Kick-off memo: battery-electric road-rail shunter

Rail depots and workshops move single wagons and short trains all day, and tie up a locomotive and crew to do it. They want a small battery-electric shunter that one person controls by radio while walking beside it. We plan 40 a year, at a build cost of about €75,000.

**Work**
- Pull 17.5 kN at the coupler, to start 300 t on dry, level track.
- 20 kW of traction power at 80 V, which depot workshops already service.
- At least 5 km/h running light.
- Half an hour at full power, spread over a shift. Recharge overnight (10 hours) from a 400 V, 16 A socket.

**Track and road**
- 1,435 mm gauge, with flanges and 1,360 mm back-to-back to UIC 510. Curves go down to 150 m radius, where a wagon's hook can stand 150 mm off our centre line.
- Raised check rails: keep 70 mm free over the rail head between the flanges.
- It gets on and off at paved crossings, and must turn round in a width of 5 m.

**Train**
- It takes the UIC 520 draw hook, 60 mm thick, at 940 to 1,065 mm above the rail.
- The train may stand at either end. At whichever end that is, the driver must be able to uncouple by remote control. A second, hand-worked coupling is also needed.

**Limits**
- At most 4.5 m long and 2.1 m wide, ready to run, and 5.5 t, for the customers' trailers.
- Outdoors all year, -15 to +40 °C, in rain. Electrical equipment must stand 5 g shocks.
- An emergency stop within reach on each side and on the radio. Any stop cuts drive power and applies the brakes.

Choice of processes and suppliers is open.

**Design reasoning**

**Grip comes before power**

The pull decides the machine. Steel wheels on steel rail grip with about 0.2, so 17.5 kN would need 17.5 / 0.2 = 87.5 kN on driven wheels, or 8.9 t. The limit is 5.5 t. I therefore drive on polyurethane tyres that run on the rail heads, and let small flanged wheels do the guiding only.

I budget 4,300 kg, or 42.2 kN. Each of four guide wheels has to press on the rail with about 2.4 kN, which comes off the tyres and leaves them 32.6 kN. The pull then asks for a friction of 17.5 / 32.6 = 0.54. That is dry-rail grip with little to spare, so weight is useful here. Two lead-acid batteries of 20 cells, 392 kg each, give 80 V and 345 Ah. Lithium would cost more, and I would have to replace the lost weight with steel. A ballast slab of 1,010 × 1,810 × 60 mm under the floor adds about 850 kg.

The hook height is given, and it tips the load backwards: 17.5 kN × 1.055 m / 1.7 m wheelbase = 10.9 kN moves from the leading axle to the trailing one. The trailing tyres carry 27.2 kN, and at 0.54 each pushes with 7.3 kN. Over a 203 mm radius that is 1,490 Nm. An even split would ask only 890 Nm. I size each wheel for 890 Nm rated and 1,500 Nm peak, so the full pull is a starting pull.

**Four wheels that steer and drive**

Turning in 5 m rules out car steering. Skid steering needs no steering gear, but the tyres' sideways drag acts 850 mm from the centre and their thrust only 750 mm, so it would turn only by spinning its tyres. All four wheels steer instead, from 90° one way to 135° the other. Turning on the spot takes 129°.

Each wheel uses a bought forklift gearbox of 30:1 under an upright 5 kW motor. Rated, 32 Nm × 30 = 960 Nm before losses. 470°/s at the wheel gives 6 km/h. I could let the motor turn with the gearbox, but its cables would then twist through 225°. It stands still on a fixed 25 mm plate, and steering turns the wheel by a thirtieth of the steering angle, which the controller can correct.

The tyre's middle stands 55 mm off the steering axis. Slewing a braked tyre on the road asks about 0.7 × 10.5 kN × 0.055 m = 400 Nm. The steering motor gives 2.5 Nm × 50 × 102/17 = 750 Nm before losses, and I rate it at 500 Nm. With 7.3 kN at the ground, 0.5 m below the slewing ring, the worst of the six M12 screws on the ring's 192 mm circle sees 4 × 3,650 / (6 × 0.192) = 12.7 kN, well inside its preload of about 40 kN (class 8.8).

There is no suspension. The four seats under the pod shelves are therefore milled 3 mm deep in one setting of the welded frame, in one plane within 0.5 mm.

**Staying on the rail**

An actuator could press each guide wheel down, but it would be stiff at every rail joint. A coil spring of 9.1 N/mm presses instead, and a 6 kN actuator only lifts. On the rail the spring is 212 mm shorter than free and gives 1.9 kN; the carrier's weight adds the rest. Raised, it gives 342 × 9.1 = 3.1 kN. With weight and friction I estimate a lift of 4.5 kN. The wheel's carrier hangs on the actuator's rod by slots that are open below, so a blow from the rail doesn't reach the rod. The stroke is 160 mm and the wheel meets the rail at 130, which leaves 30 mm for dips. A tie beam across each end holds the two guides to gauge.

**A hook that wanders**

A drawbar fixed in line would have to turn the machine by 4.3° to follow a hook 150 mm aside. That would carry the guide wheels 96 mm off the rail. I put one bar across the whole machine, on a king pin in the middle. Half a turn brings either coupler to either end, so only one of them needs the remote release. A drop bolt holds the bar in line, through two polyurethane springs that let it give 8° each way, 276 mm at the hook pin. At 150 mm the springs push back with about 150 N.

The arms are 88.9 × 8 mm tube and tilt by 5°, which moves the hook pin 151 mm up or down from 1,055 mm. Jack screws set the height. The king pin, 89.8 mm with a 36 mm bore, is bent by 17.5 kN × 173.5 mm = 3.04 kNm at its upper bush, which gives 44 MPa. The hand coupler's pin is 35 mm. The automatic head has a latch pivoted below the line of pull, so the pull closes it, and a 1,500 N actuator draws it open.

**Making forty a year**

At this number the frame, bracket and arms are welded from cut steel plate and tube, with only simple jigs. The corner covers are rotomoulded polyethylene. The closed moulding is symmetrical, so one mould serves all 160 a year, and the router cuts left and right hands from it. Injection tools would not pay back within the cost aim. The covers' screw holes are 14 mm for M10, because 607 mm of polyethylene grows about 4 mm in the sun. Rims and the coupler head are sand cast in ductile iron. Gearboxes, motors, slewing rings, actuators and tyres are catalogue parts.

Each battery has a 315 A fuse on its own tray and a plug whose handle stands right under the lid. Main cables are 95 mm². Five cables enter each corner through a 70 mm hole, with the key switch's lead as a sixth in one of them, and none twists with the steering. The bar's loom rises through the king pin's bore.

The king tube is welded to its two plates and bored before it enters the frame. Wheel units are built on the bench and lifted in from below; the guides bolt on from the ends. Panels, bar, batteries, lids and covers follow. For service the covers lift off, and the batteries come out upward by crane.

**What the brief gets**

- Pull 17.5 kN: to be tested. On paper a start on dry rail only just holds, with 1,490 of 1,500 Nm and a friction of 0.54 still to be measured. If either falls short, the drives or the ballast must grow. At rated torque about 13 kN remains, and at a wet friction of 0.3 under 10 kN.
- 300 t: to be tested with the pull; at 50 N/t it asks 15 kN.
- 20 kW at 80 V: met, four 5 kW motors. Speed: met, 6 km/h.
- Half an hour at full power: met in mild weather, 24 kW × 0.5 h = 12 kWh of 27.6. At -15 °C the cells give much less, so that is to be tested.
- Overnight charge: 345 Ah at 60 A takes 5.8 hours plus the final taper; to be tested.
- Gauge and flanges: met, 1,360 mm between backs. Check rails: met, 80 mm free.
- Curves: met, 276 mm of give against 150.
- Turning: met, 4.1 m over the couplers. Paved crossings: met, the raised flanges stand 102 mm over the paving.
- Radio control: met, with a bought receiver and its hand transmitter.
- Hook: met, both couplers at least 76 mm wide inside, 904 to 1,206 mm high at the hook pin. Remote release at either end: met, after swinging the bar by hand. Hand-worked coupling: met, the pin coupler.
- Length and width: met, 4,015 and 1,905 mm with the bar in line and the key in.
- Mass: met. I budget 4,300 kg; a sum over the parts comes nearer 4,770 kg, still inside, so the first machine gets weighed.
- Stops: met, a button on each lid and one on the radio; each drops both contactors and closes the brakes.
- Weather and 5 g: to be tested, except charging in rain, which isn't met without a roof. Drives are IP65, and the control box stands on rubber.
- Cost: not costed, so the parts list must be priced against the €75,000 before release. Lead-acid cells, forklift gearboxes, cut plate and the single cover mould serve it.

Some weak spots stay open. Without suspension, twisted track lightens one tyre; the pull this costs has to be worked out for the worst twist. The draw line has no buffer spring, so coupling shocks reach the frame. Latch, king pin and frame still need a sum for the hardest coupling, and a spring in the draw line if they fail it. A 20 kg lean on a coupler lowers it by about 2.4°. The raised guide springs work near 860 MPa, so they are of chrome-silicon wire, shot-peened and preset. The lids must be open during charging, to let gas out. Hydrogen under a shut lid can explode, so each lid carries a tilt switch that closes only from 60° up, where the gas springs hold the lid. A plug in the charger wakes the controller, which lets the charger run only while both switches are closed. In rain, charging then needs a roof, which the brief doesn't promise. I have to ask the customers whether they have one; if not, the battery bays need rainproof forced vents, and a charging release that checks their airflow instead of the lids. Neither is in the model yet.

design.py (build123d, millimetres) builds the pieces and their assembly, and ends with product, the parts list, where each made piece names the folder of its shop programs. Its other words: bodies: what moves as one, the first standing still; joins: how the copies of a body hold; joints: a tree, each at 0 in the pose drawn; stops: copies that meet at the end of a range; loops: pins that close a linkage; couples: gears, screws, belts and cables; followers: pushed along until they touch; springs: their two ends; cables: drawn only; order: each copy with the way it comes from, and how far; show: about six seconds of the product at work; bends: pressed aside as the other moves; carries: the load of its use; yearly: how many are made in a year; spec: the ratings, loads, sizes and flows of such a product; drives: what moves each axis; tools: tool points with their payload. Part 1 of 5:

FILE: design.py
"""Battery-electric road-rail shunter: four steered drive wheels, four rail guides and a two-armed coupling bar."""

import functools
import math

from build123d import *


LOW = (Align.CENTER, Align.CENTER, Align.MIN)
HIGH = (Align.CENTER, Align.CENTER, Align.MAX)
SIDES = (-1, 1)
PITCH = {3: 0.5, 4: 0.7, 5: 0.8, 6: 1, 8: 1.25, 10: 1.5, 12: 1.75, 16: 2, 20: 2.5}  # ISO coarse threads
CLEAR = {3: 3.4, 4: 4.5, 5: 5.5, 6: 6.6, 8: 9, 10: 11, 12: 13.5, 16: 17.5, 20: 22}  # ISO 273 clearance holes


def polar(radius, degrees, about=(0, 0)):
    return about[0] + radius * math.cos(math.radians(degrees)), about[1] + radius * math.sin(math.radians(degrees))


def corners(x, y, about=(0, 0)):
    return [(about[0] + i * x, about[1] + j * y) for i in SIDES for j in SIDES]


def both_ways(half):
    """An outline from its half at +x."""
    return [*half, *[(-x, y) for x, y in reversed(half) if x]]


# Frame
BAY, BULKHEAD_T, FRAME_Y = 520, 20, 930  # half the centre bay's length, its walls, half the frame's width
BAY_END = BAY + BULKHEAD_T
SILL, FLOOR_T = 218, 35
FLOOR_TOP = SILL + FLOOR_T
BALLAST = (1010, 1810, 60)
BALLAST_SCREWS = corners(460, 200)
BULKHEAD_TOP, INNER_DECK = 903, 885
LOOM_HOLE, LOOM_D = (513, 720), 70  # cable way into each corner
END_Z, END_HOLE, END_SCREWS = 700, 56, corners(80, 100)  # in the bulkheads, for the charger on one; a blank plate shuts the other
KING_WAY = 140  # through floor and ballast, for the king pin's lower bush and circlip
SPINE_Y, SPINE_TOP, SPINE_T = 170, 903, 20
WEB_Y, WEB_T = 100, 12
WEB_WINDOW, WEB_PORT = (0, 610, 260, 220), (380, 620, 140)  # hand window and cable ports
WEB_DRAIN, EARTH_AT = (460, 30), (222, 835)
KING_SHELF_Z = 773
BRACE_T, LUG_T = 10, 15
BRACE = [(95, 230), (208, 230), (208, 280), (497, 565), (532, 565), (532, 679), (487, 679), (435, 662), (95, 324)]
LUG = [(532, 328), (477, 328), (451, 305), (451, 220), (537, 134), (574, 134), (600, 168), (600, 232), (532, 232)]
LUG_EYE, LUG_EYE_D = (558, 174), 46

# Corner pods; v is measured outward from a pod's centre line
POD_Y, AXLE_X = 695, 850  # running straight, the tyres stand 1500 apart, over the middle of the rail heads
POD_INNER, POD_SIDE_T, POD_LOW = 225, 10, 290
POD_SIDE = [(BAY_END, POD_LOW), (1200, POD_LOW), (1200, 735), (1070, 735), (990, 610), (700, 610), (600, 805), (BAY_END, 805)]
NOSE_X, NOSE_T, NOSE_TOP = 1075, 20, 680
SHELF_Z, SHELF_T, SHELF_OPENING = 547, 25, 300

# Corner covers
COVER_HALF, COVER_T, COVER_EDGE = 240, 5, 22
COVER_HOLE = 14  # the cover grows 4 mm between its screws in the sun
COVER_ROOT, COVER_RIDGE, COVER_CREASE, COVER_TIP = 543, 930, 1218, 1395
COVER_TOP, COVER_BROW, COVER_TIP_HALF = 922, 690, 180
COVER_LID_CUT, COVER_LUG_CUT = (565, 824), (604, 238)
COVER_BEAM_CUT, COVER_SLOT = (150, 270), (14, 362)  # width and top of each
OUTER_SCREWS = [(568, 780), (568, 316), (1175, 704), (1175, 356)]
INNER_SCREWS = [(568, 780), (568, 316), (1120, 712), (1120, 356)]
KEY_POD, KEY_AT, KEY_WAY = 1, (700, 735), 50  # the key is turned from beside the track, through a hole in the far right cover

# Battery lids and deck sheets
DECK, LID_T, LID_BEND = 926, 3, 3
LID_X, LID_INNER, LID_OUTER = 562, 423, 939
LID_SKIRT, LID_LIP = 828, 890
LID_GRIP = (272, 128, 864)  # place, width and top of the two hand notches
LID_NOTCH_TOP, LID_OPEN = 915, 100
HINGE, HINGE_EAR, HINGE_LUG_T = (439, 910), 10, 8
STRUT_X, STRUT_FOOT, STRUT_HEAD = 509.5, (742, 795), (530, 911)  # gas springs, 242 long shut and 380 open
STRUT_EYE, STRUT_SPACER, STRUT_LUG_T = 10, 5, 10
STRUT_SEAT = BAY - STRUT_X
LID_BUFFERS = [(s * (BAY + BULKHEAD_T / 2), 845) for s in SIDES]
STOP_AT, GUARD_SCREWS = (445, 605), (60, 25)
GUARD = (73, 45, 52, 38)  # half length, half span, depth and half width of the guard under a stop button
LID_SWITCH_AT, LID_SWITCH, LID_SWITCH_SCREWS = (445, 700), (40, 30, 28), [(s * 30, 0) for s in SIDES]  # it tells that the lid stands open, for charging
DECK_SHEET = (172, 419, 18, -15)  # inner and outer edge; the one is turned up against the spine, the other down into the gutter
DECK_SEAL = (3, 10)  # squeezed to 2
GUTTER = (410, 481, 862, 884, 895)  # inner and outer face, underside, and the top of each wall; it drains through the bulkheads
DECK_SCREWS = [(s * (BAY + BULKHEAD_T / 2), y) for s in SIDES for y in (215, 380)]

# Batteries
TRAY_X, TRAY_Y, TRAY_W, TRAY_H, TRAY_T = 492, 730, 340, 615, 5
CELL, CELL_GRID = (198, 65, 545), (4, 5)  # DIN 60254 cell 3 PzS 345
CELL_END = CELL[0] * CELL_GRID[0] / 2 + 1
TRAY_SCREW_X = 445
TRAY_CONES, CONE = [(s * TRAY_SCREW_X, s * 100) for s in SIDES], (30, 45, 20)  # they lead the tray onto its screw holes: diameter, height, stud
POLE_X, POLE_Y, POLE_H = 355, 130, 30
FUSE_SHELF, FUSE_X, FUSE_Z = (150, 45, 8), 110, 803  # each tray carries its battery's fuse, next to the plus pole
FUSE_Y = TRAY_Y - TRAY_W / 2 - FUSE_SHELF[1] / 2

# Wheel units, about their steering axes; w runs along the wheel's axle
TYRE_D, TYRE_W, TREAD_W, RIM_D = 406, 140, 110, 286
AXLE_Z, WHEEL_W = TYRE_D / 2, 55
SPIN_ANGLE = 90 + math.degrees(math.atan2(POD_Y, AXLE_X))  # from straight ahead to turning on the spot
RIM_WALL, RIM_DISC, RIM_PILOT = 18, (68, 88), 90
WHEEL_BOLTS = [polar(65, a) for a in range(0, 360, 60)]
HEAD_R, HEAD_Z, LAY_W = 150, (412, 482), -77  # gearbox head and its layshaft
BEVEL_RATIO, HELICAL_RATIO = 7.5, 4
MODULE, RING_TEETH, PINION_TEETH, BACKLASH = 3, 102, 17, 0.2
PINION_X = -MODULE * (RING_TEETH + PINION_TEETH) / 2
PINION_Z, PINION_H, PINION_BORE, KEY_W, KEY_TOP = 484, 54, 25, 8, 15.8  # DIN 6885 keyway
KEY_H, KEY_L, KEY_SEAT = 7, 50, PINION_BORE / 2 - 4  # its flank bears 53 MPa at the rated torque
RING_H, RACE_R, RING_SPIGOT = 35, 112, 4  # the balls run midway between the holes of the two rings
TARGET_ANGLE = 30  # of the gear ring's first screw when the wheel runs straight
OUTER_RING_SCREWS = [polar(132, a) for a in range(TARGET_ANGLE, 360, 60)]
INNER_RING_SCREWS = [polar(96, a) for a in range(30, 360, 60)]
UNIT_T, UNIT_D, MOTOR_PILOT, STEER_PILOT = 25, 420, 130, 70
UNIT_Z = SHELF_Z - UNIT_T
SEAT_HALF, SEAT_BACK, SEAT_CORNER, SEAT_DEPTH = UNIT_D / 2 + 3, 250, 30, 3  # the units' seats under the four shelves are milled in one setting of the welded frame, in one plane within 0.5
SHELF_TOP = SHELF_Z - SEAT_DEPTH + SHELF_T
RING_BORE_D, RING_BORE_DEPTH = 20, 13  # counterbores for M12
UNIT_SCREWS = [polar(185, s * a) for s in SIDES for a in (40, 90, 140)]
UNIT_DOWELS, DOWEL_HOLE = [polar(175, s * 62) for s in SIDES], 10.1
MOTOR_SCREWS, MOTOR_FLANGE_T, MOTOR_H = corners(82, 82), 15, 223
MOTOR_GLANDS = [(0, -129, 218), (0, -106, 213)]  # power and encoder
STEER_SCREWS, STEER_FLANGE_T, STEER_H = corners(40, 40, (PINION_X, 0)), 12, 230
STEER_SOCKETS = [(-57, 0, STEER_H), (0, 0, STEER_H + 42)]  # power and encoder
REFERENCE_OFFSET = 5  # outward, so that the switch stands over the solid rim of a screw's head and not over its socket
REFERENCE_AT, SWITCH_L = polar(REFERENCE_OFFSET, TARGET_ANGLE, OUTER_RING_SCREWS[0]), 50
TARGET_H = 4  # one screw of the gear ring stands proud, under that switch when the wheel runs straight
REFERENCE_Z = UNIT_Z - 1.3  # the switch's face is set 0.7 over that screw's head; the ring lies beyond its range
BRAKE_D, BRAKE_H, BRAKE_SCREWS = 148, 63.9, [polar(66, a) for a in (90, 210, 330)]
JUNCTION_X, JUNCTION_SCREW, JUNCTION_H = 1040, 76, 30
JUNCTION_SOCKETS = [22 * k - 55 for k in range(6)]  # the first is the trunk's M23

# Rail guides
GUIDE_X, GUIDE_Z, GUIDE_STROKE = 1270, 215, 160  # the tread meets the rail at 130; with the rod run out, the spring lets it follow a dip of 30 and any rise
BACK_V = 1360 / 2 - POD_Y  # UIC 510 back-to-back
GUIDE_TREAD, GUIDE_FLANGE, GUIDE_W, RECESS_R = 85, 113, 130, 1.5
BEARING = (40, 80, 18)  # 6208
BEARING_AT, GUIDE_SEAT = (16, 74), BEARING[1] - 0.03  # N7
SHOULDER_GAP = 0.3  # the outer bearing seats on the spacer, and stays off the wheel's shoulder
RECESS, CAP_LIP = 6, 4
CAP_L, CAP_DISC, CAP_WALL, CAP_GRIP, CAP_SCREW = 22, 6, 2.5, 8, 8  # a cup whose thin skirt grips with 5 kN; an M8 screw forces it off against the axle's bolt
AXLE_PLATE, PINION_PLATE = (16, 50, 8), (8, 32, 5)  # shaft end plates: screw, diameter, thickness
COLUMN_V, HOUSING, HOUSING_WALL, HOUSING_Z = -85, 100, 5.6, (266, 670)  # seamless hot-finished tube
CARRIER, CARRIER_WALL, CARRIER_R, CARRIER_L = 80, 8, 12, 395
SLIDE_PLAY = 0.3  # each carrier's strips are milled to the measured bore of its housing, less this
STRIP = (54, 380, (HOUSING - 2 * HOUSING_WALL - CARRIER - SLIDE_PLAY) / 2)
FOOT, FOOT_Z, FOOT_TAP = (110, 120), (212, 262), 23  # on the track, all between the flanges stays 80 over the rail head, clear of raised check rails
TANG, TANG_PLAY, TANG_SCREW, TANG_TAP = (56, 25), 0.2, 30, 20  # the axle's flat end lies in a groove under the foot
COLLAR, TANG_BLENDS = (74, 1, 14), (10, 5)  # its collar lies within the wheel: diameter and both faces; the blends beside, and over and under the tang
CAGE_D, CAGE_WALL, CAGE_FLOOR_T, WELD_SINK = 40, 4, 10, 4  # a tube within the spring guides it, and bears the draw rod's nut
DRAW_D, DRAW_L, DRAW_THREAD = 12, 420, 240  # the rod reaches through that tube's floor with the spring still free
OVERRUN = 3  # from the actuator's end switch to where the foot meets that tube
SWITCH_V, SWITCH_Z = 21, (646, 502)  # the one sees the target when raised, the other from 110 to 150 down, on the rail
TARGET_SINK = 0.75  # each target is faced to its carrier's strips, less this, so that it passes 1 mm from the switches in any housing
SWITCH_X, TARGET, TARGET_Z = HOUSING / 2 - HOUSING_WALL + 0.1, (13, 40, STRIP[2] - TARGET_SINK), 632
MOUNT_T, MOUNT_W, MOUNT_Z = 15, 200, (300, 660)
MOUNT_X = NOSE_X + NOSE_T
MOUNT_BOLTS = corners(75, 120, (COLUMN_V, 500))
GUIDE_WEB_V, GUIDE_WEB_T = 33, 10
LIFT_X, LIFT_LOW, LIFT_HIGH, TAB_T = 1185, 255, 580, 6
LIFT_CLOSED, LIFT_EYE, TAB_Y = LIFT_HIGH - LIFT_LOW, 22, 16.5
LIFT_LEAD_IN, TAB_RIM = 19, 17  # at the mouth of the slots that the carrier hangs by, and round their ends
SLEEVE = (11, 16, 10)  # bore, outside and length of the sleeves on the rod's and the latch's bolt
SPRING_D, SPRING_WIRE, SPRING_COILS, SPRING_FREE = 62, 8.5, 38, 750  # chrome-silicon wire, shot-peened and preset; 9.1 N/mm: 1.9 kN on the rail, 3.1 kN raised
BEAM_T, BEAM_W, BEAM_END = 40, 50, 532
BEAM_FRONT, BEAM_KNEE, BEAM_CRANK = 1320, 430, 170  # its middle is set back between the covers
EAR_T, EAR_SCREWS = 15, [(s * 25, -185) for s in SIDES]
PAD_T, PAD_SCREWS = 10, [(COLUMN_V + s * 35, 240) for s in SIDES]
PAD_X = GUIDE_X + FOOT[0] / 2
SWEEP_X, SWEEP_V, SWEEP_T, SWEEP_W = 1440, 58, 8, 140
SWEEP_Z, SWEEP_REACH, SWEEP_BEND = (166, 280), 63, 10
SWEEP_BOLTS, ADJUSTER_X = [(s * 35, 205) for s in SIDES], 26
BLOCK, BLOCK_Z = (34, 112, 80), 166
BLADE, BLADE_Z = (104, 120, 6), 124
CLAMP_T, CLAMP_DEPTH = 4, 34

# Coupling bar
BAR_Z, TILT_X, TILT, SWING = 1055, 257, 5, (-10, 190)  # half a turn brings either coupler to either end
KING_D, KING_BORE, KING_NECK, KING_Z = 90, 36, 84, (748, 1092)
KING_TUBE_D, KING_TUBE_Z = 130, 763
BUSH_D, BUSH_L, BUSH_FLANGE = 100, 50, (120, 5)
CLIP_GROOVE, CLIP_T = 86.5, 3  # DIN 471
SWING_PEG, LOCK_X, INDEX_HOLE = 92, -140, 40
LOCK_D, LOCK_L, LOCK_TRAVEL = INDEX_HOLE - 0.3, 115, 25  # the drop bolt that holds the centring lever in line
LOCK_BODY, LOCK_HANDLE_Z, LOCK_SLOT = (64, 97), 962, 12.4
GIVE = 8  # with the bolt down, the bar swings so far each way against a spring: 276 at the hook pin, where a bogie wagon asks 142 in a 150 m curve
CENTRING, CENTRING_T, THRUST_T = [(-188, 42), (0, 72), (182, 28)], 15, 2  # half the outline of the lever under the bracket, and the washer between them
CENTRING_Z = SPINE_TOP + BUSH_FLANGE[1]
POST_X, POST, POST_SCREW, POST_WINDOW = 145, (60, 35, 80), 18, (108, 180, 45)  # it stands on the lever, and carries a spring toward each cheek
CENTRING_SPRING_D, CENTRING_STUD = 50, 15
BASE_Z, BASE_T = CENTRING_Z + CENTRING_T + THRUST_T, 20
BASE_TOP, BASE_SCREW = BASE_Z + BASE_T, (-62, -80)
CHEEK_X, CHEEK_Y, CHEEK_T, CHEEK_Z = 345, 95, 15, (922, 1112)
CHEEK_OUT = CHEEK_Y + CHEEK_T
CHEEK_HOLES = [*corners(10.5, 29.5, (185, 1049)), (94, 1046), (210, 952), (270, 952), (326, 952), *[polar(28, a, (-233, 978)) for a in (30, 150, 270)]]
TOP_Z, TOP_T, TOP_X = 1075, 10, 118
CROSS_X, CROSS_T = 195, 15
END_PLATE = (10, 925, 965)
ARM_SPRING_AT, ARM_SPRING_D, ARM_SPRING_H = (310, 60), 65, 36  # two to an arm, as squeezed
JACK_X, JACK_L, JACK_LUG_T = ARM_SPRING_AT[0] - TILT_X, 110, 25  # a jack screw on each sets the coupler's height
TUBE_D, TUBE_WALL, TUBE_TAIL = 88.9, 8, 75
JOINT_X, FLANGE_T, FLANGE = 1714, 15, (170, 114)
TUBE_END = JOINT_X - FLANGE_T - TILT_X
PORT_IN, PORT_OUT, PORT_D = 128, 1078, 20  # cable way, in at the side and out at the top
FLANGE_BOLTS = corners(66, 42)
EYE_D, EYE_HOLE, EYE_L, EYE_BUSH = 60.3, 60.5, 2 * CHEEK_Y - 2, (40, 44, 40)
RIB_T = 12
HANDLE = (1526, 151, 110, 18, 30)  # place, span, height over the axis, rod, bend radius
DRAIN_X, DRAIN_D = HANDLE[0] + HANDLE[1] / 2 - TILT_X, 8  # under the right arm; the left tube is turned over, drains by its port, and has the handle's foot welded over this hole
LAMP_PLATE_T, NEAR_LAMP, FAR_LAMP, LAMP_STUD = 8, (72, 1050), (-25, 1125), 22
BEACON_AT, BEACON_EARS = (25, -100), 56
AERIAL_AT, AERIAL_SCREW = (-168, 1063), 13
BAR_JUNCTION, BAR_JUNCTION_SCREW = (72, 68), 34

# Couplers; s is measured outward from the flange joint, z from the bar's axis
JAW, JAW_T = 38, 12  # half the room for a UIC 520 draw hook, and the walls beside it
HOOK_CHEEK = [(FLANGE_T, -42), (95, -42), (95, -94), (271, -193), (293, -109), (304, 29), (341, 71), (330, 121), (146, 42), (FLANGE_T, 42)]
HOOK_PIN_S, HOOK_PIN_D, HOOK_BOSS_D = 271, 35, 90
HOOK_SKIN, HOOK_BEND = 6, 8
HOOK_ROOF = [(FLANGE_T, 35), (147, 35), (328, 113)]  # middle of the sheet
HOOK_FLOOR = [(FLANGE_T, -35), (125, -35), (125, -102), (268, -183)]
PIN_LEVER, PIN_LEVER_ANGLE, CHAIN_SCREW = 125, -77, (106, -88)
CHAIN_LINK, CHAIN_LINKS = (3, 16, 11), 20  # DIN 5685 A
HEAD_ROWS = [(8, 50, -68, 45), (45, 50, -74, 52), (80, 50, -84, 80), (115, 50, -98, 103), (150, 50, -102, 105), (185, 55, -103, 108), (218, 82, -104, 122), (252, 122, -105, 140)]  # s, half width, bottom, top
HEAD_MOUTH, HEAD_DRAFT, HEAD_BOSS = 249, 2, 62
SIDE_HOLES = {16: (88, -12), 12: (91, 70)}
SEAT_Y, SEAT_Z, SEAT_R = 55.5, 21, 5  # the four bolts' heads lie on milled seats, as wide as an open spanner
BUFFING_FACE, LATCH_SLOT = 72, (12, 202, -62)  # the hook's nose pushes on the one; back, front and floor of the other
LATCH_AT, LATCH_T, LATCH_PIN_D = (40, -10), 25, 22  # the pin lies under the line of pull, so that the pull shuts the latch
LATCH_PIN_Y, KNOCK_OUT = (-34, 72), 6  # it is pressed in from the far side
LATCH_EAR, LATCH_OPEN = (136, 142), 34
LATCH_HEEL = LATCH_SLOT[0] + LATCH_T / 2 * math.tan(math.radians(HEAD_DRAFT))  # shut, it lies on the slot's back
LATCH_OUTLINE = [  # corners with their radii
    ((LATCH_HEEL, -52), 6), ((LATCH_HEEL, -34), 6), ((16, -26), 10), ((16, -1), 20), ((55.5, 62.2), 0), ((127, 158), 16), ((150, 158), 16),  # heel, back and ear
    ((160, 136), 20), ((211, 88), 110), ((220, 42), 6), ((186, 6), 5), ((176, 52), 100), ((164, 84), 14),  # tooth, with its ramp
    ((120, 84), 45), ((71, 22), 60), ((66, -26), 24), ((42, -52), 15),  # arch, round the hook's nose
]
RING_S, RING_R, RING_Z, RING_T = 27, (112, 130), 85, 15
LATCH_SWITCH = polar(121, 46, (RING_S, 0))
SADDLE_X, SADDLE_TOP, SADDLE_T, SADDLE_BEND = (1237, 1561), 102, 4, 4
SADDLE_HALF, SADDLE_FOOT, SADDLE_GAP = 34, 64, (1289, 1514, 75)
SADDLE_LOW = math.sqrt((TUBE_D / 2 + SADDLE_BEND + SADDLE_T) ** 2 - (SADDLE_HALF + SADDLE_BEND) ** 2) - SADDLE_BEND - SADDLE_T  # its bends lie on the tube
U_BOLT_X, U_BOLT_Y = (1260, 1535), TUBE_D / 2 + 4
RELEASE_X, RELEASE_Z, RELEASE_L, RELEASE_STROKE = 1252, 150, 463, 100
LINK_L, LINK_T, ROD_EYE = JOINT_X + LATCH_EAR[0] - RELEASE_X - RELEASE_L, 6, 28
LINK_SLACK = 5  # between the links' fingers and the latch's sleeves, with the rod out
FLAG_W, FLAG_T, HAND_LEVER_T = 24, 3, 5

# Electrics in the centre bay
PANEL, PANEL_Y = (820, 300, 10), 280
PANEL_TOP = FLOOR_TOP + PANEL[2]
PANEL_SCREWS = corners(395, 130)
UNIT_FOOT = 8  # every device's flange
INVERTER_X, INVERTER, INVERTER_SCREWS = 300, (160, 170, 75), corners(70, 95)  # each device: body with its terminals, and screws
INVERTER_PORTS = [(0, -60), (0, 55), (-45, 0), (45, 0), (0, 0)]  # supply, motor, bus in and out, encoder
SERVO_X, SERVO, SERVO_SCREWS = 160, (90, 116, 45), [(0, s * 68) for s in SIDES]
SERVO_PORTS = [(0, -40), (0, 40), (-28, 0), (28, 0), (0, 0)]
BUSBAR_Y, BUSBAR, BUSBAR_SCREWS = -110, (184, 40, 36), [(s * 100, 0) for s in SIDES]
BUSBAR_PORTS = [(22 * k - 77, 0) for k in range(8)]
CONVERTER, CONVERTER_SCREWS, CONVERTER_PORTS = (82, 104, 50), corners(50, 42), [(0, -30), (0, 30)]
PLUG_AT, PLUG, PLUG_SCREWS, PLUG_POLE = (-200, 650), (240, 90, 50), [(-90, 0), (-30, 0)], 20  # upright between gutter and tray, and drawn off upward
PLUG_BOW = (14, 116, 258, 46)  # its handle stands free over both, right under the lid: rod, span, reach and height
PLUG_PLATE, PLUG_PLATE_T = (-115, 240, 50), 8  # its ends and half its width, about the plug's middle
PLUG_STAY = (PLUG_AT[0] + 42, 660, 40)  # from that plate to the spine: place and depth
SWITCH_PANEL = (500, 230, 8)  # under the near deck sheet
FUSE, FUSE_SCREWS, CONTACTOR_AT = (82, 40, 56), [(s * 62, 0) for s in SIDES], [(0, 68), (130, 68)]
CONTACTOR, SWITCHGEAR_SCREWS, SWITCHGEAR_PORTS = (82, 56, 80), [(0, s * 36) for s in SIDES], [(-28, 0), (28, 0), (0, 0)]
TERMINAL_X, TERMINAL_Z = 49, 32  # their main terminals, at both ends
FUSE_BOX_AT, CONTROL_CONVERTER_AT, PRECHARGE_AT = [(130 * k, -88) for k in (-1, 0, 1)]
FUSE_BOX, CONTROL_CONVERTER, PRECHARGE, MODULE_SCREWS = (82, 36, 36), (92, 48, 40), (82, 30, 30), [(s * 54, 0) for s in SIDES]
FUSE_BOX_PORTS = [(20 * k - 30, 0) for k in range(4)]  # plus, minus, charger, control converter
BOX, BOX_Y, BOX_T, BOX_END_T, BOX_LID_T, BOX_BEND = (500, 230, 110), 290, 4, 8, 3, 4
BOX_RIM, BOX_CORNER, GASKET, GASKET_SEAT = 15, 10, (7, 4), 2.8  # the lid shuts on the rim, and squeezes the gasket in its rebate by 30 %
RIM_EYE, RIM_CUTTER = 12, 12  # four eyes stand so far into its opening; they take the leads' ties
KEY_PLATE, KEY_PLATE_T, BUTTON_HOLE = (-100, 40, 40), 3, 22.3  # its ends and half its height, about the key
KEY_DRAW = 30  # until the key is clear of the cover
BOX_ARM_Z, BOX_ARM_T, MOUNT_H, MOUNT_STUD = 700, 10, 20, 20
BOX_Z = BOX_ARM_Z + BOX_ARM_T + MOUNT_H
BOX_FEET = corners(220, 85)
BOX_LAND = [(size - BOX_RIM + GASKET[0]) / 2 for size in BOX[:2]]
BOX_LID_SCREWS = [*corners(BOX_LAND[0], 55), *[(110 * k, s * BOX_LAND[1]) for k in range(-2, 3) for s in SIDES]]
SOCKET_Y, SOCKET_Z, SOCKET_OUT, SOCKET_IN = [36 * k - 90 for k in range(6)], 52, 40, 14
BOARD, BOARD_AT, BOARD_SCREWS, STANDOFF_H = (160, 110, 1.6), (-110, 42), corners(55, 46), 10
BOARD_PORTS = [(-72, -32), (-72, 4), (-72, 36), (72, -31), (72, 0), (72, 31), (0, -46), (20, 46), (-20, 46)]  # near stop, switchgear, supply; controller, far stop, radio stop; safety relay, key, converter
RELAY_AT, RELAY, RELAY_SCREWS, RELAY_PORTS = (-110, -60), (100, 76, 33), [(s * 58, 0) for s in SIDES], [(0, 0)]
CONTROLLER_AT, CONTROLLER, CONTROLLER_SCREWS = (95, -35), (120, 96, 36), corners(68, 40)
CONTROLLER_PORTS = [(x, y) for x in (-45, -15, 15, 45) for y in (-30, 0, 30)]
RECEIVER_AT, RECEIVER, RECEIVER_SCREWS, RECEIVER_PORTS = (95, 70), (88, 50, 32), [(s * 52, 0) for s in SIDES], [(-28, 0), (0, 0), (28, 0)]
CHARGER, CHARGER_GLAND, CHARGER_PORTS = (410, 170, 110), 30, [(0, 10), (-12, -10), (12, -10)]  # output, bus and earth

# Features that several pieces share

def rounded(points, radius):
    """A polygon with rounded corners; radius is one number, or one for each corner."""
    radii = radius if isinstance(radius, (list, tuple)) else [radius] * len(points)
    turn = sum(a[0] * b[1] - b[0] * a[1] for a, b in zip(points, [*points[1:], points[0]]))
    with BuildSketch() as outline:
        Polygon(*(points if turn > 0 else points[::-1]), align=None)
        for point, r in zip(points, radii):
            if r:
                fillet(outline.vertices().sort_by_distance((*point, 0))[0], r)
    return outline.sketch


def holes(points, d):
    """Round holes in the sketch that is being drawn."""
    for point in points:
        add(Face(Wire.make_circle(d / 2, Plane((*point, 0)))), mode=Mode.SUBTRACT)


def bent_section(middle, t, radius):
    """The section of a sheet bent along the corners of its middle line."""
    with BuildSketch() as section:
        with BuildLine():
            FilletPolyline(*middle, radius=radius + t / 2)
            offset(amount=t / 2, kind=Kind.INTERSECTION)
        make_face()
        for end, before in ((middle[0], middle[1]), (middle[-1], middle[-2])):
            with Locations(Location(end, math.degrees(math.atan2(end[1] - before[1], end[0] - before[0])))):
                Rectangle(t, 1.2 * t, align=(Align.MIN, Align.CENTER), mode=Mode.SUBTRACT)
    return section.sketch


def turned(profile):
    """A body of revolution about z from its (radius, z) corners."""
    with BuildPart() as body:
        with BuildSketch(Plane.XZ):
            add(rounded(profile, 0))
        revolve(axis=Axis.Z)
    return body.part


def sleeve_profile(bore, outside, length, edge=0.5):
    r, R = bore / 2, outside / 2
    return [(r + edge, 0), (R - edge, 0), (R, edge), (R, length - edge), (R - edge, length), (r + edge, length), (r, length - edge), (r, edge)]


def gear_outline(teeth):
    """Involute teeth at 20 degrees, with the roots that a hob leaves; the first tooth points along +x."""
    pitch = MODULE * teeth / 2
    base, tip, root = pitch * math.cos(math.radians(20)), pitch + MODULE, pitch - 1.25 * MODULE
    involute = lambda r: math.degrees(math.tan(math.acos(base / r)) - math.acos(base / r))
    half = lambda r: math.degrees((math.pi * MODULE - BACKLASH) / 4 / pitch) + involute(pitch) - involute(max(r, base))
    flank = [max(base, root + 0.3 * MODULE), pitch, tip]
    step, foot = 360 / teeth, half(flank[0])
    fillet_points = [(r, foot + share * (step / 2 - foot)) for r, share in ((flank[0], 0), (root + 0.2 * MODULE, 0.17), (root, 0.62))]
    with BuildLine() as tooth:
        ThreePointArc(*[polar(r, -half(r)) for r in flank])
        Line(polar(tip, -half(tip)), polar(tip, half(tip)))
        ThreePointArc(*[polar(r, half(r)) for r in flank[::-1]])
        ThreePointArc(*[polar(r, a) for r, a in fillet_points])
        Line(polar(root, fillet_points[2][1]), polar(root, step - fillet_points[2][1]))
        ThreePointArc(*[polar(r, step - a) for r, a in fillet_points[::-1]])
    return Face(Wire([edge.rotate(Axis.Z, k * step) for k in range(teeth) for edge in tooth.edges()]))


# Frame: one weldment of plate. Flat pieces lie in xy, with their thickness either side of z = 0.

FLOOR_TAPS = {12: [*corners(TRAY_SCREW_X, TRAY_Y), *[(s * x, s * (TRAY_Y + y)) for s in SIDES for x, y in TRAY_CONES]], 8: [(x, s * PANEL_Y + y) for s in SIDES for x, y in PANEL_SCREWS]}


def make_floor():
    with BuildPart() as floor:
        with BuildSketch():
            Rectangle(2 * BAY, 2 * FRAME_Y)
            holes(BALLAST_SCREWS, CLEAR[20])
            holes([(0, 0)], KING_WAY)
            for d, points in FLOOR_TAPS.items():
                holes(points, d)
        extrude(amount=FLOOR_T / 2, both=True)
    return floor.part


def make_ballast():
    with BuildPart() as ballast:
        with BuildSketch():
            RectangleRounded(*BALLAST[:2], 15)
            holes(BALLAST_SCREWS, 20)
            holes([(0, 0)], KING_WAY)
        extrude(amount=BALLAST[2] / 2, both=True)
    return ballast.part


def make_bulkhead():
    y, z = HINGE
    with BuildPart() as bulkhead:
        with BuildSketch():
            drain = [(y - 2, GUTTER[2] + LID_T), (GUTTER[0] + LID_T, GUTTER[2] + LID_T), (GUTTER[0] + LID_T, INNER_DECK)]
            half = [(FRAME_Y, SILL), (FRAME_Y, BULKHEAD_TOP), (y - 2, BULKHEAD_TOP), *drain, (SPINE_Y, INNER_DECK), (SPINE_Y, SPINE_TOP)]
            add(rounded(both_ways(half), 0))
            with Locations((y, z), (-y, z)):
                Circle(HINGE_EAR)  # the lid opens until its notch meets the edge under this ear
            holes([(s * y, z) for s in SIDES], 8)
            holes([(s * LOOM_HOLE[0], LOOM_HOLE[1]) for s in SIDES], LOOM_D)
            holes([(s * STRUT_FOOT[0], STRUT_FOOT[1]) for s in SIDES], 6)
            holes([(0, END_Z)], END_HOLE)
            holes([(across, END_Z + up) for across, up in END_SCREWS], 8)
        extrude(amount=BULKHEAD_T / 2, both=True)
        with Locations(*[Location((s * at[1], INNER_DECK, 0), (-90, 0, 0)) for s in SIDES for at in DECK_SCREWS[:2]]):
            Cylinder(3, 16, align=HIGH, mode=Mode.SUBTRACT)
    return bulkhead.part


def make_spine_web():
    with BuildPart() as web:
        with BuildSketch():
            add(rounded(both_ways([(BAY, FLOOR_TOP), (BAY, SPINE_TOP - SPINE_T)]), 0))
            with Locations(WEB_WINDOW[:2]):
                RectangleRounded(*WEB_WINDOW[2:], 40, mode=Mode.SUBTRACT)
            holes([(s * WEB_PORT[0], WEB_PORT[1]) for s in SIDES], WEB_PORT[2])
            holes([(s * WEB_DRAIN[0], FLOOR_TOP) for s in SIDES], WEB_DRAIN[1])
            holes([EARTH_AT], 6)
        extrude(amount=WEB_T / 2, both=True)
    return web.part


def make_spine_top():
    with BuildPart() as top:
        with BuildSketch():
            Rectangle(2 * BAY, 2 * SPINE_Y)
            holes([(0, 0)], KING_TUBE_D + 0.4)
            holes([(s * LOCK_X, 0) for s in SIDES], INDEX_HOLE)
            SlotArc(Edge.make_circle(SWING_PEG, start_angle=SWING[0], end_angle=SWING[1]), 19, mode=Mode.SUBTRACT)  # its ends stop the swing
        extrude(amount=SPINE_T / 2, both=True)
    return top.part


def make_king_shelf():
    with BuildPart() as shelf:
        with BuildSketch():
            Rectangle(260, 2 * WEB_Y)
            holes([(0, 0)], KING_TUBE_D + 0.4)
        extrude(amount=SPINE_T / 2, both=True)
    return shelf.part


KING_TUBE_L = SPINE_TOP - KING_TUBE_Z


def make_king_tube():
    return turned(sleeve_profile(BUSH_D, KING_TUBE_D, KING_TUBE_L, 1))


def king_bush_profile():
    bore, seat, (flange, t) = KING_D / 2, BUSH_D / 2 + 0.03, BUSH_FLANGE  # 0.06 press fit
    return [(bore + 1, -t), (flange / 2 - 0.5, -t), (flange / 2, 0.5 - t), (flange / 2, 0), (seat, 0), (seat, BUSH_L - 3), (seat - 1, BUSH_L - 2), (bore + 1, BUSH_L - 2), (bore, BUSH_L - 3), (bore, 1 - t)]


def make_king_bush():
    return turned(king_bush_profile())


def make_box_arm():
    with BuildPart() as arm:
        with BuildSketch():
            add(rounded([(-30, WEB_Y + WEB_T), (30, WEB_Y + WEB_T), (30, BOX_Y + BOX[1] / 2), (-30, BOX_Y + BOX[1] / 2)], [0, 0, 15, 15]))
            holes([(0, BOX_Y + y) for _, y in BOX_FEET[:2]], CLEAR[8])
        extrude(amount=BOX_ARM_T / 2, both=True)
    return arm.part


GUTTER_MIDDLE = [(GUTTER[k] + (0.5 - k) * LID_T, z) for k, z in ((0, GUTTER[3]), (0, GUTTER[2] + LID_T / 2), (1, GUTTER[2] + LID_T / 2), (1, GUTTER[4]))]


def make_gutter():
    with BuildPart() as gutter:
        extrude(Plane.YZ * bent_section(GUTTER_MIDDLE, LID_T, LID_BEND), amount=BAY, both=True)
    return gutter.part


def make_plug_plate():
    low, high, half = PLUG_PLATE
    with BuildPart() as plate:
        with BuildSketch():
            add(rounded([(low, -half), (high, -half), (high, half), (low, half)], 8))
            holes(PLUG_SCREWS, 6)
        extrude(amount=PLUG_PLATE_T / 2, both=True)
    return plate.part


def make_plug_stay():
    with BuildPart() as stay:
        with Locations((WEB_Y + WEB_T, 0)):
            Box(GUTTER[1] - WEB_Y - WEB_T, PLUG_STAY[2], PLUG_PLATE_T, align=(Align.MIN, Align.CENTER, Align.CENTER))
    return stay.part


def make_brace():
    with BuildPart() as brace:
        with BuildSketch():
            add(rounded(BRACE, [4, 4, 10, 10, 3, 3, 20, 20, 10]))
        extrude(amount=BRACE_T / 2, both=True)
    return brace.part


def make_lashing_lug():
    with BuildPart() as lug:
        with BuildSketch():
            add(rounded(LUG, [3, 8, 8, 15, 15, 15, 15, 5, 10]))
            holes([LUG_EYE], LUG_EYE_D)
        extrude(amount=LUG_T / 2, both=True)
    return lug.part


POD_SIDE_TAPS = sorted({*OUTER_SCREWS, *INNER_SCREWS})


def make_pod_side():
    with BuildPart() as side:
        with BuildSketch():
            add(rounded(POD_SIDE, [0, 20, 15, 20, 60, 60, 20, 0]))
            holes(POD_SIDE_TAPS, 10)
        extrude(amount=POD_SIDE_T / 2, both=True)
    return side.part


JUNCTION_SCREWS = [(JUNCTION_X - AXLE_X, s * JUNCTION_SCREW) for s in SIDES]
UNIT_SEAT = [(-SEAT_BACK, -SEAT_HALF), (SEAT_HALF, -SEAT_HALF), (SEAT_HALF, SEAT_HALF), (-SEAT_BACK, SEAT_HALF)]


def make_pod_shelf():
    with BuildPart() as shelf:
        with BuildSketch():
            with Locations(((BAY_END + NOSE_X) / 2 - AXLE_X, 0)):
                Rectangle(NOSE_X - BAY_END, 2 * POD_INNER)
            Circle(SHELF_OPENING / 2, mode=Mode.SUBTRACT)
            with Locations((PINION_X + 10, 0)):
                RectangleRounded(180, 124, 20, mode=Mode.SUBTRACT)  # for the steering motor
            holes(UNIT_SCREWS, CLEAR[12])
            holes(UNIT_DOWELS, DOWEL_HOLE)
            holes(JUNCTION_SCREWS, 5)
        extrude(amount=SHELF_T / 2, both=True)
        with BuildSketch(Plane.XY.offset(-SHELF_T / 2)):
            add(rounded(UNIT_SEAT, SEAT_CORNER))
        extrude(amount=SEAT_DEPTH, mode=Mode.SUBTRACT)
    return shelf.part


def make_nose_wall():
    with BuildPart() as wall:
        with BuildSketch():
            add(rounded(both_ways([(POD_INNER, POD_LOW), (POD_INNER, NOSE_TOP)]), 0))
            holes(MOUNT_BOLTS, 16)
        extrude(amount=NOSE_T / 2, both=True)
    return wall.part


# Covers, lids and batteries

COVER_TRIM = COVER_T + 5  # the moulding's two closing walls lie this far out, and are routed off


@functools.cache
def cover_body(inset=0):
    """The closed moulding, or the room in it."""
    root, low = COVER_ROOT - COVER_TRIM, SILL - COVER_TRIM
    with BuildPart() as body:
        with BuildSketch(Plane.XZ):
            Polygon((root, low), (COVER_TIP, low), (COVER_TIP, COVER_BROW), (COVER_RIDGE, COVER_TOP), (root, COVER_TOP), align=None)
            if inset:
                offset(amount=-inset, kind=Kind.INTERSECTION)
        extrude(amount=COVER_HALF, both=True)
        with BuildSketch():
            Polygon((0, -COVER_HALF), (COVER_CREASE, -COVER_HALF), (COVER_TIP, -COVER_TIP_HALF), (COVER_TIP, COVER_TIP_HALF), (COVER_CREASE, COVER_HALF), (0, COVER_HALF), align=None)
            if inset:
                offset(amount=-inset, kind=Kind.INTERSECTION)
        extrude(amount=DECK, mode=Mode.INTERSECT)
        fillet([e for e in body.edges() if e.center().X > root + inset + 1 and e.center().Z > low + inset + 1], COVER_EDGE - inset)
    return body.part


@functools.cache
def make_left_cover():
    """Its outer side is +y."""
    with BuildPart() as cover:
        add(cover_body())
        add(cover_body(COVER_T), mode=Mode.SUBTRACT)
        with Locations((COVER_ROOT, 0, SILL)):
            Box(1000, 600, 1000, align=(Align.MIN, Align.CENTER, Align.MIN), mode=Mode.INTERSECT)
        with Locations((COVER_LID_CUT[0], 0, COVER_LID_CUT[1])):
            Box(100, 600, 200, align=(Align.MAX, Align.CENTER, Align.MIN), mode=Mode.SUBTRACT)
        with BuildSketch(Plane.XZ):
            with Locations(COVER_LUG_CUT):
                RectangleRounded(120, 60, 5, align=(Align.MAX, Align.MAX))
            with Locations(*OUTER_SCREWS):
                Circle(COVER_HOLE / 2)
        extrude(amount=-300, mode=Mode.SUBTRACT)
        with BuildSketch(Plane.XZ):
            with Locations((GUIDE_X, COVER_BEAM_CUT[1])):
                RectangleRounded(COVER_BEAM_CUT[0], 100, 5, align=(Align.CENTER, Align.MAX))
            with Locations(*INNER_SCREWS):
                Circle(COVER_HOLE / 2)
        extrude(amount=300, mode=Mode.SUBTRACT)
        with BuildSketch(Plane.YZ.offset(COVER_TIP - 20)):
            with Locations((0, COVER_SLOT[1] - 100)):
                SlotOverall(200, COVER_SLOT[0], rotation=90)
        extrude(amount=30, mode=Mode.SUBTRACT)
    return cover.part


def make_key_cover():
    with BuildPart() as cover:
        add(make_left_cover())
        with BuildSketch(Plane.XZ):
            with Locations(KEY_AT):
                Circle(KEY_WAY / 2)
        extrude(amount=-300, mode=Mode.SUBTRACT)
    return cover.part


def make_right_cover():
    with BuildPart() as cover:
        add(mirror(make_left_cover(), Plane.XZ, mode=Mode.PRIVATE))
    return cover.part


LID_MIDDLE = [(LID_INNER + LID_T / 2, LID_LIP), (LID_INNER + LID_T / 2, DECK - LID_T / 2), (LID_OUTER - LID_T / 2, DECK - LID_T / 2), (LID_OUTER - LID_T / 2, LID_SKIRT)]
GUARD_SPOTS = corners(*GUARD_SCREWS, STOP_AT)
LID_SWITCH_SPOTS = [(LID_SWITCH_AT[0] + x, LID_SWITCH_AT[1] + y) for x, y in LID_SWITCH_SCREWS]


def make_lid():
    at, width, top = LID_GRIP
    with BuildPart() as lid:
        extrude(Plane.YZ * bent_section(LID_MIDDLE, LID_T, LID_BEND), amount=LID_X, both=True)
        fillet(lid.edges().filter_by(Axis.Y).group_by(Axis.Z)[0], 14)
        with BuildSketch(Plane.XZ.offset(-LID_OUTER)):
            grip = both_ways([(width / 2 + 30, LID_SKIRT - 9), (width / 2 + 30, LID_SKIRT), (width / 2 + 10, LID_SKIRT), (width / 2, top)])
            with Locations((at, 0), (-at, 0)):
                add(rounded(grip, [0, 0, 12, 10, 10, 12, 0, 0]))
        extrude(amount=LID_T, mode=Mode.SUBTRACT)
        with Locations(*[(s * (BAY + BULKHEAD_T / 2), LID_INNER, LID_NOTCH_TOP) for s in SIDES]):
            Box(BULKHEAD_T + 2, 2 * LID_T, 40, align=HIGH, mode=Mode.SUBTRACT)  # the hinge ears pass here
        with BuildSketch(Plane.XY.offset(DECK)):
            for points, d in (([STOP_AT], BUTTON_HOLE), (GUARD_SPOTS + LID_SWITCH_SPOTS, CLEAR[5]), (LID_BUFFERS, CLEAR[6])):
                with Locations(*points):
                    Circle(d / 2)
        extrude(amount=-LID_T, mode=Mode.SUBTRACT)
    return lid.part


def make_hinge_lug():
    r = DECK - LID_T - HINGE[1]
    with BuildPart() as lug:
        with BuildSketch():
            add(rounded([(-r, -r), (10, -r), (60, r - 4), (60, r), (4 - r, r), (-r, r - 4)], [4, 10, 0, 0, 0, 0]))
            holes([(0, 0)], 10.3)
        extrude(amount=HINGE_LUG_T / 2, both=True)
    return lug.part


def make_strut_lug():
    top = DECK - LID_T - STRUT_HEAD[1]
    with BuildPart() as lug:
        with BuildSketch():
            add(rounded(both_ways([(10, -11), (30, top - 5), (30, top)]), [10, 0, 0, 0, 0, 10]))
            holes([(0, 0)], 6)
        extrude(amount=STRUT_LUG_T / 2, both=True)
    return lug.part


def strut_end(d, length):
    """A gas spring's eye, with its rod or tube along +x."""
    with BuildPart() as end:
        with BuildSketch():
            Circle(8)
            Rectangle(20, 12.8, align=(Align.MIN, Align.CENTER))
            holes([(0, 0)], 8.1)
        extrude(amount=STRUT_EYE / 2, both=True)
        add(Location((20, 0, 0), (0, 90, 0)) * turned([(0, 0), (d / 2, 0), (d / 2, length), (0, length)]))
    return end.part


def make_gas_spring_rod():
    return strut_end(8, 187)


def make_gas_spring_tube():
    with BuildPart() as tube:
        add(strut_end(18, 192))
        with Locations(Location((26, 0, 0), (0, 90, 0))):
            Cylinder(4.1, 186, align=LOW, mode=Mode.SUBTRACT)
    return tube.part


GUARD_MIDDLE = both_ways([(GUARD[1], -GUARD[2] + LID_T / 2), (GUARD[1], -LID_T / 2), (GUARD[0], -LID_T / 2)][::-1])


def make_stop_guard():
    with BuildPart() as guard:
        extrude(Plane.XZ * bent_section(GUARD_MIDDLE, LID_T, LID_BEND), amount=GUARD[3], both=True)
        with Locations(*corners(*GUARD_SCREWS)):
            Cylinder(CLEAR[5] / 2, LID_T, align=HIGH, mode=Mode.SUBTRACT)
    return guard.part


DECK_MIDDLE = [(DECK_SHEET[k] + (0.5 - k) * LID_T, INNER_DECK + z) for k, z in ((0, DECK_SHEET[2]), (0, LID_T / 2), (1, LID_T / 2), (1, DECK_SHEET[3]))]


def make_deck_sheet():
    with BuildPart() as sheet:
        extrude(Plane.YZ * bent_section(DECK_MIDDLE, LID_T, LID_BEND), amount=BAY_END, both=True)
        with Locations(*[(*at, INNER_DECK) for at in DECK_SCREWS]):
            Cylinder(CLEAR[6] / 2, LID_T, align=LOW, mode=Mode.SUBTRACT)
    return sheet.part


def make_deck_seal():
    with BuildPart() as seal:
        with Locations((0, DECK_SHEET[0], INNER_DECK + DECK_SHEET[2])):
            Box(2 * BAY_END, *DECK_SEAL, align=(Align.CENTER, Align.MAX, Align.MAX))
    return seal.part

def make_tray_cone():
    d, high, stud = CONE
    with BuildPart() as cone:
        add(turned([*shank(12, stud), (d / 2, 0), (d / 2, 8), (5, high), (0, high)]))
        with BuildSketch(Plane.XY.offset(high)):
            RegularPolygon(3, 6, major_radius=False)
        extrude(amount=-8, mode=Mode.SUBTRACT)
    return cone.part


def make_tray_floor():
    with BuildPart() as floor:
        with BuildSketch():
            Rectangle(2 * TRAY_X, TRAY_W)
            holes([(s * TRAY_SCREW_X, 0) for s in SIDES], CLEAR[12])
            holes(TRAY_CONES, CONE[0] + 1)
        extrude(amount=TRAY_T / 2, both=True)
    return floor.part


def make_tray_side():
    with BuildPart() as side:
        Box(2 * TRAY_X, TRAY_H - TRAY_T, TRAY_T)
    return side.part


def make_tray_end():
    with BuildPart() as end:
        with BuildSketch():
            Rectangle(TRAY_W - 2 * TRAY_T, TRAY_H - TRAY_T)
            holes([(0, TRAY_H / 2 - 45)], 36)  # for the crane hook
        extrude(amount=TRAY_T / 2, both=True)
    return end.part


def make_fuse_shelf():
    long, wide, t = FUSE_SHELF
    with BuildPart() as shelf:
        with BuildSketch():
            add(rounded(both_ways([(long / 2, -wide / 2), (long / 2, wide / 2)]), [5, 0, 0, 5]))
            holes(FUSE_SCREWS, 6)
        extrude(amount=t / 2, both=True)
    return shelf.part


def make_cell_block():
    long, wide, high = CELL
    with BuildPart() as block:
        Box(long * CELL_GRID[0], wide * CELL_GRID[1], high - 20, align=LOW)
        with GridLocations(long, wide, *CELL_GRID):
            Box(long - 3, wide - 3, high, align=LOW)
            with Locations((0, 0, high)):
                Cylinder(17, 18, align=LOW)  # filler plug
        for k in range(CELL_GRID[1] - 1):
            with Locations((SIDES[k % 2] * (POLE_X - 1.5 * long), wide * (k - 1.5), high)):
                with GridLocations(long, 0, CELL_GRID[0], 1):
                    Box(24, wide + 24, 14, align=LOW)  # cell connectors
        with Locations((POLE_X, -POLE_Y, high), (-POLE_X, POLE_Y, high)):
            Cylinder(14, POLE_H, align=LOW)
    return block.part


# Wheel units. Gearbox pieces stand on the steering axis with the axle along +y; round ones lie along z.

def make_unit_plate():
    with BuildPart() as plate:
        with BuildSketch() as flat:
            Circle(UNIT_D / 2)
            with Locations((PINION_X, 0)):
                RectangleRounded(130, 130, 25)
            fillet([v for v in flat.vertices() if abs(math.hypot(v.X, v.Y) - UNIT_D / 2) < 0.01], 15)
            holes([(0, 0)], MOTOR_PILOT)
            holes([(PINION_X, 0)], STEER_PILOT)
            holes(INNER_RING_SCREWS, CLEAR[12])
            holes([*UNIT_SCREWS, *MOTOR_SCREWS, REFERENCE_AT], 12)
            holes(STEER_SCREWS, 8)
            holes(UNIT_DOWELS, 10)
        extrude(amount=UNIT_T / 2, both=True)
        chamfer([e for e in plate.edges().filter_by(GeomType.CIRCLE).group_by(Axis.Z)[-1] if e.is_closed and e.radius > 30], 1)
        with Locations(*[(*at, UNIT_T / 2) for at in INNER_RING_SCREWS]):
            Cylinder(RING_BORE_D / 2, RING_BORE_DEPTH, align=HIGH, mode=Mode.SUBTRACT)
    return plate.part


def make_slewing_inner_ring():
    with BuildPart() as ring:
        Cylinder(RACE_R - 0.5, RING_H, align=HIGH)
        with Locations((0, 0, -20)):
            Torus(RACE_R, 7)  # the row of balls
        Cylinder(MOTOR_PILOT / 2 - 0.02, 5, align=LOW)
        chamfer(ring.edges().group_by(Axis.Z)[-1], 1)
        Hole(50)
        with Locations(*INNER_RING_SCREWS):
            Cylinder(6, 26, align=HIGH, mode=Mode.SUBTRACT)
    return ring.part


def make_slewing_gear_ring():
    with BuildPart() as race:
        Cylinder(RACE_R + 33, RING_H, align=LOW)
        Hole(RACE_R + 0.5)
        with Locations((0, 0, 20)):
            Torus(RACE_R, 7.05, mode=Mode.SUBTRACT)
        with Locations(*[(*at, RING_H) for at in OUTER_RING_SCREWS]):
            CounterBoreHole(CLEAR[12] / 2, RING_BORE_D / 2, RING_BORE_DEPTH)
        extrude(Face(gear_outline(RING_TEETH).outer_wire(), [Wire.make_circle(RACE_R + 32)]), amount=RING_H, dir=(0, 0, 1))
    return race.part


def make_pinion():
    with BuildPart() as pinion:
        extrude(gear_outline(PINION_TEETH), amount=PINION_H, dir=(0, 0, 1))
        Hole(PINION_BORE / 2)
        chamfer([e for e in pinion.edges().filter_by(GeomType.CIRCLE) if e.is_closed], 0.5)
        Box(KEY_TOP, KEY_W, PINION_H, align=(Align.MIN, Align.CENTER, Align.MIN), mode=Mode.SUBTRACT)
    return pinion.part


def end_plate(screw, d, t):
    with BuildPart() as plate:
        Cylinder(d / 2, t)
        Hole(CLEAR[screw] / 2)
    return plate.part


def make_pinion_end_plate():
    return end_plate(*PINION_PLATE)


def make_pinion_key():
    with BuildPart() as key:
        with BuildSketch():
            SlotOverall(KEY_L, KEY_W)
        extrude(amount=KEY_H)
        chamfer(key.faces().sort_by(Axis.Z)[0].edges() + key.faces().sort_by(Axis.Z)[-1].edges(), 0.3)
    return key.part


def make_steering_motor():
    with BuildPart() as motor:
        with BuildSketch():
            RectangleRounded(100, 100, 8)
            holes(corners(40, 40), CLEAR[8])
        extrude(amount=STEER_FLANGE_T)
        Cylinder(STEER_PILOT / 2 - 0.02, 5, align=HIGH)
        Cylinder(42, 100, align=LOW)  # planetary reducer
        with BuildSketch(Plane.XY.offset(100)):
            Rectangle(84, 84)
            Circle(46, mode=Mode.INTERSECT)
        extrude(amount=STEER_H - 100)
        with Locations(STEER_SOCKETS[0]):
            Cylinder(11, 40, align=HIGH)
            with Locations((10, 0, -15)):
                Box(20, 22, 25, align=HIGH)
        Cylinder(16.05, 120, mode=Mode.SUBTRACT)
        with Locations((0, 0, 40)):
            Cylinder(32.1, 20.2, mode=Mode.SUBTRACT)
    return motor.part


def make_steering_encoder():
    with BuildPart() as encoder:
        Cylinder(29, 32, align=LOW)
        fillet(encoder.edges().group_by(Axis.Z)[-1], 3)
        Cylinder(7, STEER_SOCKETS[1][2] - STEER_H, align=LOW)
    return encoder.part


def make_steering_shaft():
    with BuildPart() as shaft:
        with Locations((0, 0, PINION_H)):
            Cylinder(16, SHELF_Z - PINION_Z - PINION_H + 50, align=LOW)
        with Locations((0, 0, SHELF_Z - PINION_Z + 40)):
            Cylinder(32, 20)  # planet carrier
        with Locations((0, 0, 0.5)):
            Cylinder(PINION_BORE / 2 - 0.005, PINION_H, align=LOW)
        chamfer(shaft.edges().group_by(Axis.Z)[0], 0.5)
        with BuildSketch(Plane.YZ.offset(KEY_SEAT)):
            with Locations((0, PINION_H / 2)):
                SlotOverall(KEY_L, KEY_W, rotation=90)
        extrude(amount=5, mode=Mode.SUBTRACT)
        Cylinder(4, 20, align=LOW, mode=Mode.SUBTRACT)
    return shaft.part


MOTOR_BEARINGS = (13, 198)  # 6206


def make_traction_stator():
    with BuildPart() as stator:
        with BuildSketch():
            RectangleRounded(200, 200, 18)
            holes(MOTOR_SCREWS, CLEAR[12])
        extrude(amount=MOTOR_FLANGE_T)
        Cylinder(MOTOR_PILOT / 2 - 0.02, 4, align=HIGH)
        Cylinder(88, MOTOR_H, align=LOW)
        chamfer(stator.edges().group_by(Axis.Z)[-1], 6)
        with Locations((0, 0, 40)):
            Cylinder(95, 155, align=LOW)  # lamination stack
        with Locations((0, -115, 203)):
            Box(60, 60, 70, align=HIGH)  # terminal box
        for at, d in zip(MOTOR_GLANDS, (28, 12)):
            with Locations(at):
                Cylinder(d / 2, 16, align=HIGH)
        Hole(16)
        with Locations((0, 0, 40)):
            Cylinder(60, 150, align=LOW, mode=Mode.SUBTRACT)
        with Locations(*[(0, 0, z) for z in MOTOR_BEARINGS]):
            Cylinder(31, 16, align=LOW, mode=Mode.SUBTRACT)
        with Locations(*[(*at, MOTOR_H) for at in BRAKE_SCREWS]):
            Cylinder(3, 22, align=HIGH, mode=Mode.SUBTRACT)
    return stator.part


def make_traction_rotor():
    with BuildPart() as rotor:
        add(turned([(0, -78), (13, -78), (13.99, -77), (13.99, 0), (15, 0), (15, 48), (59.4, 48), (59.4, 182), (15, 182), (15, 218), (12.49, 218), (12.49, 260), (0, 260)]))
        with Locations((0, 0, -72)):
            Box(7.98, 17, 38, align=(Align.CENTER, Align.MIN, Align.MIN))  # keys as supplied
        with Locations((0, 0, MOTOR_H + 11)):
            Box(7.98, 15.5, 20, align=(Align.CENTER, Align.MIN, Align.MIN))
    return rotor.part


def make_motor_bearing():
    return turned([(15.03, 0), (20, 0), (20, 1), (26, 1), (26, 0), (31, 0), (31, 16), (26, 16), (26, 15), (20, 15), (20, 16), (15.03, 16)])


def make_encoder_bearing():
    return turned([(15.03, 0), (20, 0), (20, 1), (26, 1), (26, 0), (31, 0), (31, 16), (17, 16), (17, 13), (15.03, 13)])


def make_brake_body():
    with BuildPart() as body:
        with Locations((0, 0, BRAKE_H)):
            Cylinder(BRAKE_D / 2, BRAKE_H - 27.3, align=HIGH)  # coil
            chamfer(body.edges().group_by(Axis.Z)[-1], 1.5)
            Cylinder(47.5, 1.6, mode=Mode.SUBTRACT)
        with Locations(*BRAKE_SCREWS):
            Cylinder(5.5, 28, align=LOW)
        Cylinder(BRAKE_D / 2, 9, align=LOW)
        with BuildSketch(Plane.XY.offset(BRAKE_H)):
            with PolarLocations(56, 2):
                RegularPolygon(5, 6, major_radius=False)  # the screws that open it without current
        extrude(amount=4)
        Hole(21.5)
        with Locations(*BRAKE_SCREWS):
            Hole(3.2)
    return body.part


def make_brake_plate():
    with BuildPart() as plate:
        with BuildSketch(Plane.XY.offset(19.05)):
            Circle(BRAKE_D / 2 - 0.5)
            holes([(0, 0)], 43)
            holes(BRAKE_SCREWS, 11.4)
        extrude(amount=7.95)
    return plate.part


def make_brake_disc():
    with BuildPart() as disc:
        with Locations((0, 0, 9.05)):
            Cylinder(59.5, 9.95, align=LOW)
            Cylinder(21, 25, align=LOW)
            Hole(12.5)
            Box(8, 15.8, 25, align=(Align.CENTER, Align.MIN, Align.MIN), mode=Mode.SUBTRACT)
    return disc.part


AXLE = Location((0, 0, AXLE_Z), (-90, 0, 0))  # z along the wheel's axle
TAPER_BEARINGS, SEAL_W = (-127, 8), 34


def make_gearbox_housing():
    with BuildPart() as housing:
        with Locations((0, 0, HEAD_Z[0])):
            Cylinder(HEAD_R, HEAD_Z[1] - HEAD_Z[0], align=LOW)
        fillet(housing.edges().group_by(Axis.Z)[0], 12)
        with Locations((0, 0, HEAD_Z[1])):
            Cylinder(35, 22, align=LOW)
        spigot, top = RACE_R + 0.48, HEAD_Z[1] + RING_SPIGOT  # it centres the gear ring, and so the input on the motor's shaft
        add(turned([(100, HEAD_Z[1]), (spigot, HEAD_Z[1]), (spigot, top - 1), (spigot - 1, top), (100, top)]))
        with BuildSketch(Plane.XY.offset(AXLE_Z)):
            with Locations((0, LAY_W + 2)):
                RectangleRounded(110, 104, 30)
        extrude(amount=HEAD_Z[0] - AXLE_Z + 20)
        add(AXLE * turned([(0, -143), (58, -143), (62, -135), (72, -135), (105, -88), (105, -30), (95, -20), (62, -20), (58, 44), (0, 44)]))
        with BuildSketch(Plane(AXLE).offset(-143)):
            with PolarLocations(46, 6):
                RegularPolygon(7.5, 6)  # bolts of the bearing cover
        extrude(amount=-5)
        add(AXLE * turned([(0, -130), (27, -130), (27, -127), (45, -127), (45, -105), (40, -105), (40, -66), (93, -66), (93, -33), (40, -33), (40, 8), (45, 8), (45, 30), (36, 30), (36, 45), (0, 45)]), mode=Mode.SUBTRACT)
        add(Pos(0, LAY_W) * turned([(0, 264), (17.55, 264), (17.55, 426), (63, 426), (63, 455), (17.55, 455), (17.55, 472), (0, 472)]), mode=Mode.SUBTRACT)
        add(turned([(0, 424), (17, 424), (17, 456.9), (22.55, 456.9), (22.55, 483.9), (30.05, 483.9), (30.05, 496.1), (22.55, 496.1), (22.55, 520), (0, 520)]), mode=Mode.SUBTRACT)
        with Locations(*[(*at, HEAD_Z[1]) for at in OUTER_RING_SCREWS]):
            Cylinder(6, 23, align=HIGH, mode=Mode.SUBTRACT)
    return housing.part


def make_gearbox_input():
    with BuildPart() as shaft:
        add(turned([(0, 426), (15.3, 426), (15.3, 457), (22.5, 457), (22.5, 484), (30, 484), (30, 496), (22.5, 496), (22.5, 515), (14.5, 515), (14, 514.5), (14, 466), (0, 466)]))
        with Locations((0, 0, 470)):
            Box(8, 17.3, 45, align=(Align.CENTER, Align.MIN, Align.MIN), mode=Mode.SUBTRACT)
    return shaft.part


def make_gearbox_layshaft():
    return turned([(0, 268), (9, 268), (12, 293), (12, 298), (17.5, 298), (17.5, 428), (61.3, 428), (61.3, 453), (17.5, 453), (17.5, 471.9), (0, 471.9)])


def make_gearbox_output():
    face = RIM_DISC[0]
    with BuildPart() as shaft:
        add(turned([(0, -128), (25, -128), (25, -58), (65, -58), (65, -67 + 1.6), (90, -64), (90, -50), (60, -35), (25, -35), (25, face - 22), (85, face - 22), (85, face), (RIM_PILOT / 2 - 0.02, face), (RIM_PILOT / 2 - 0.02, face + 16), (RIM_PILOT / 2 - 1, face + 17), (0, face + 17)]))
        with Locations(*[(*at, face) for at in WHEEL_BOLTS]):
            Cylinder(8, 22, align=HIGH, mode=Mode.SUBTRACT)
    return shaft.part
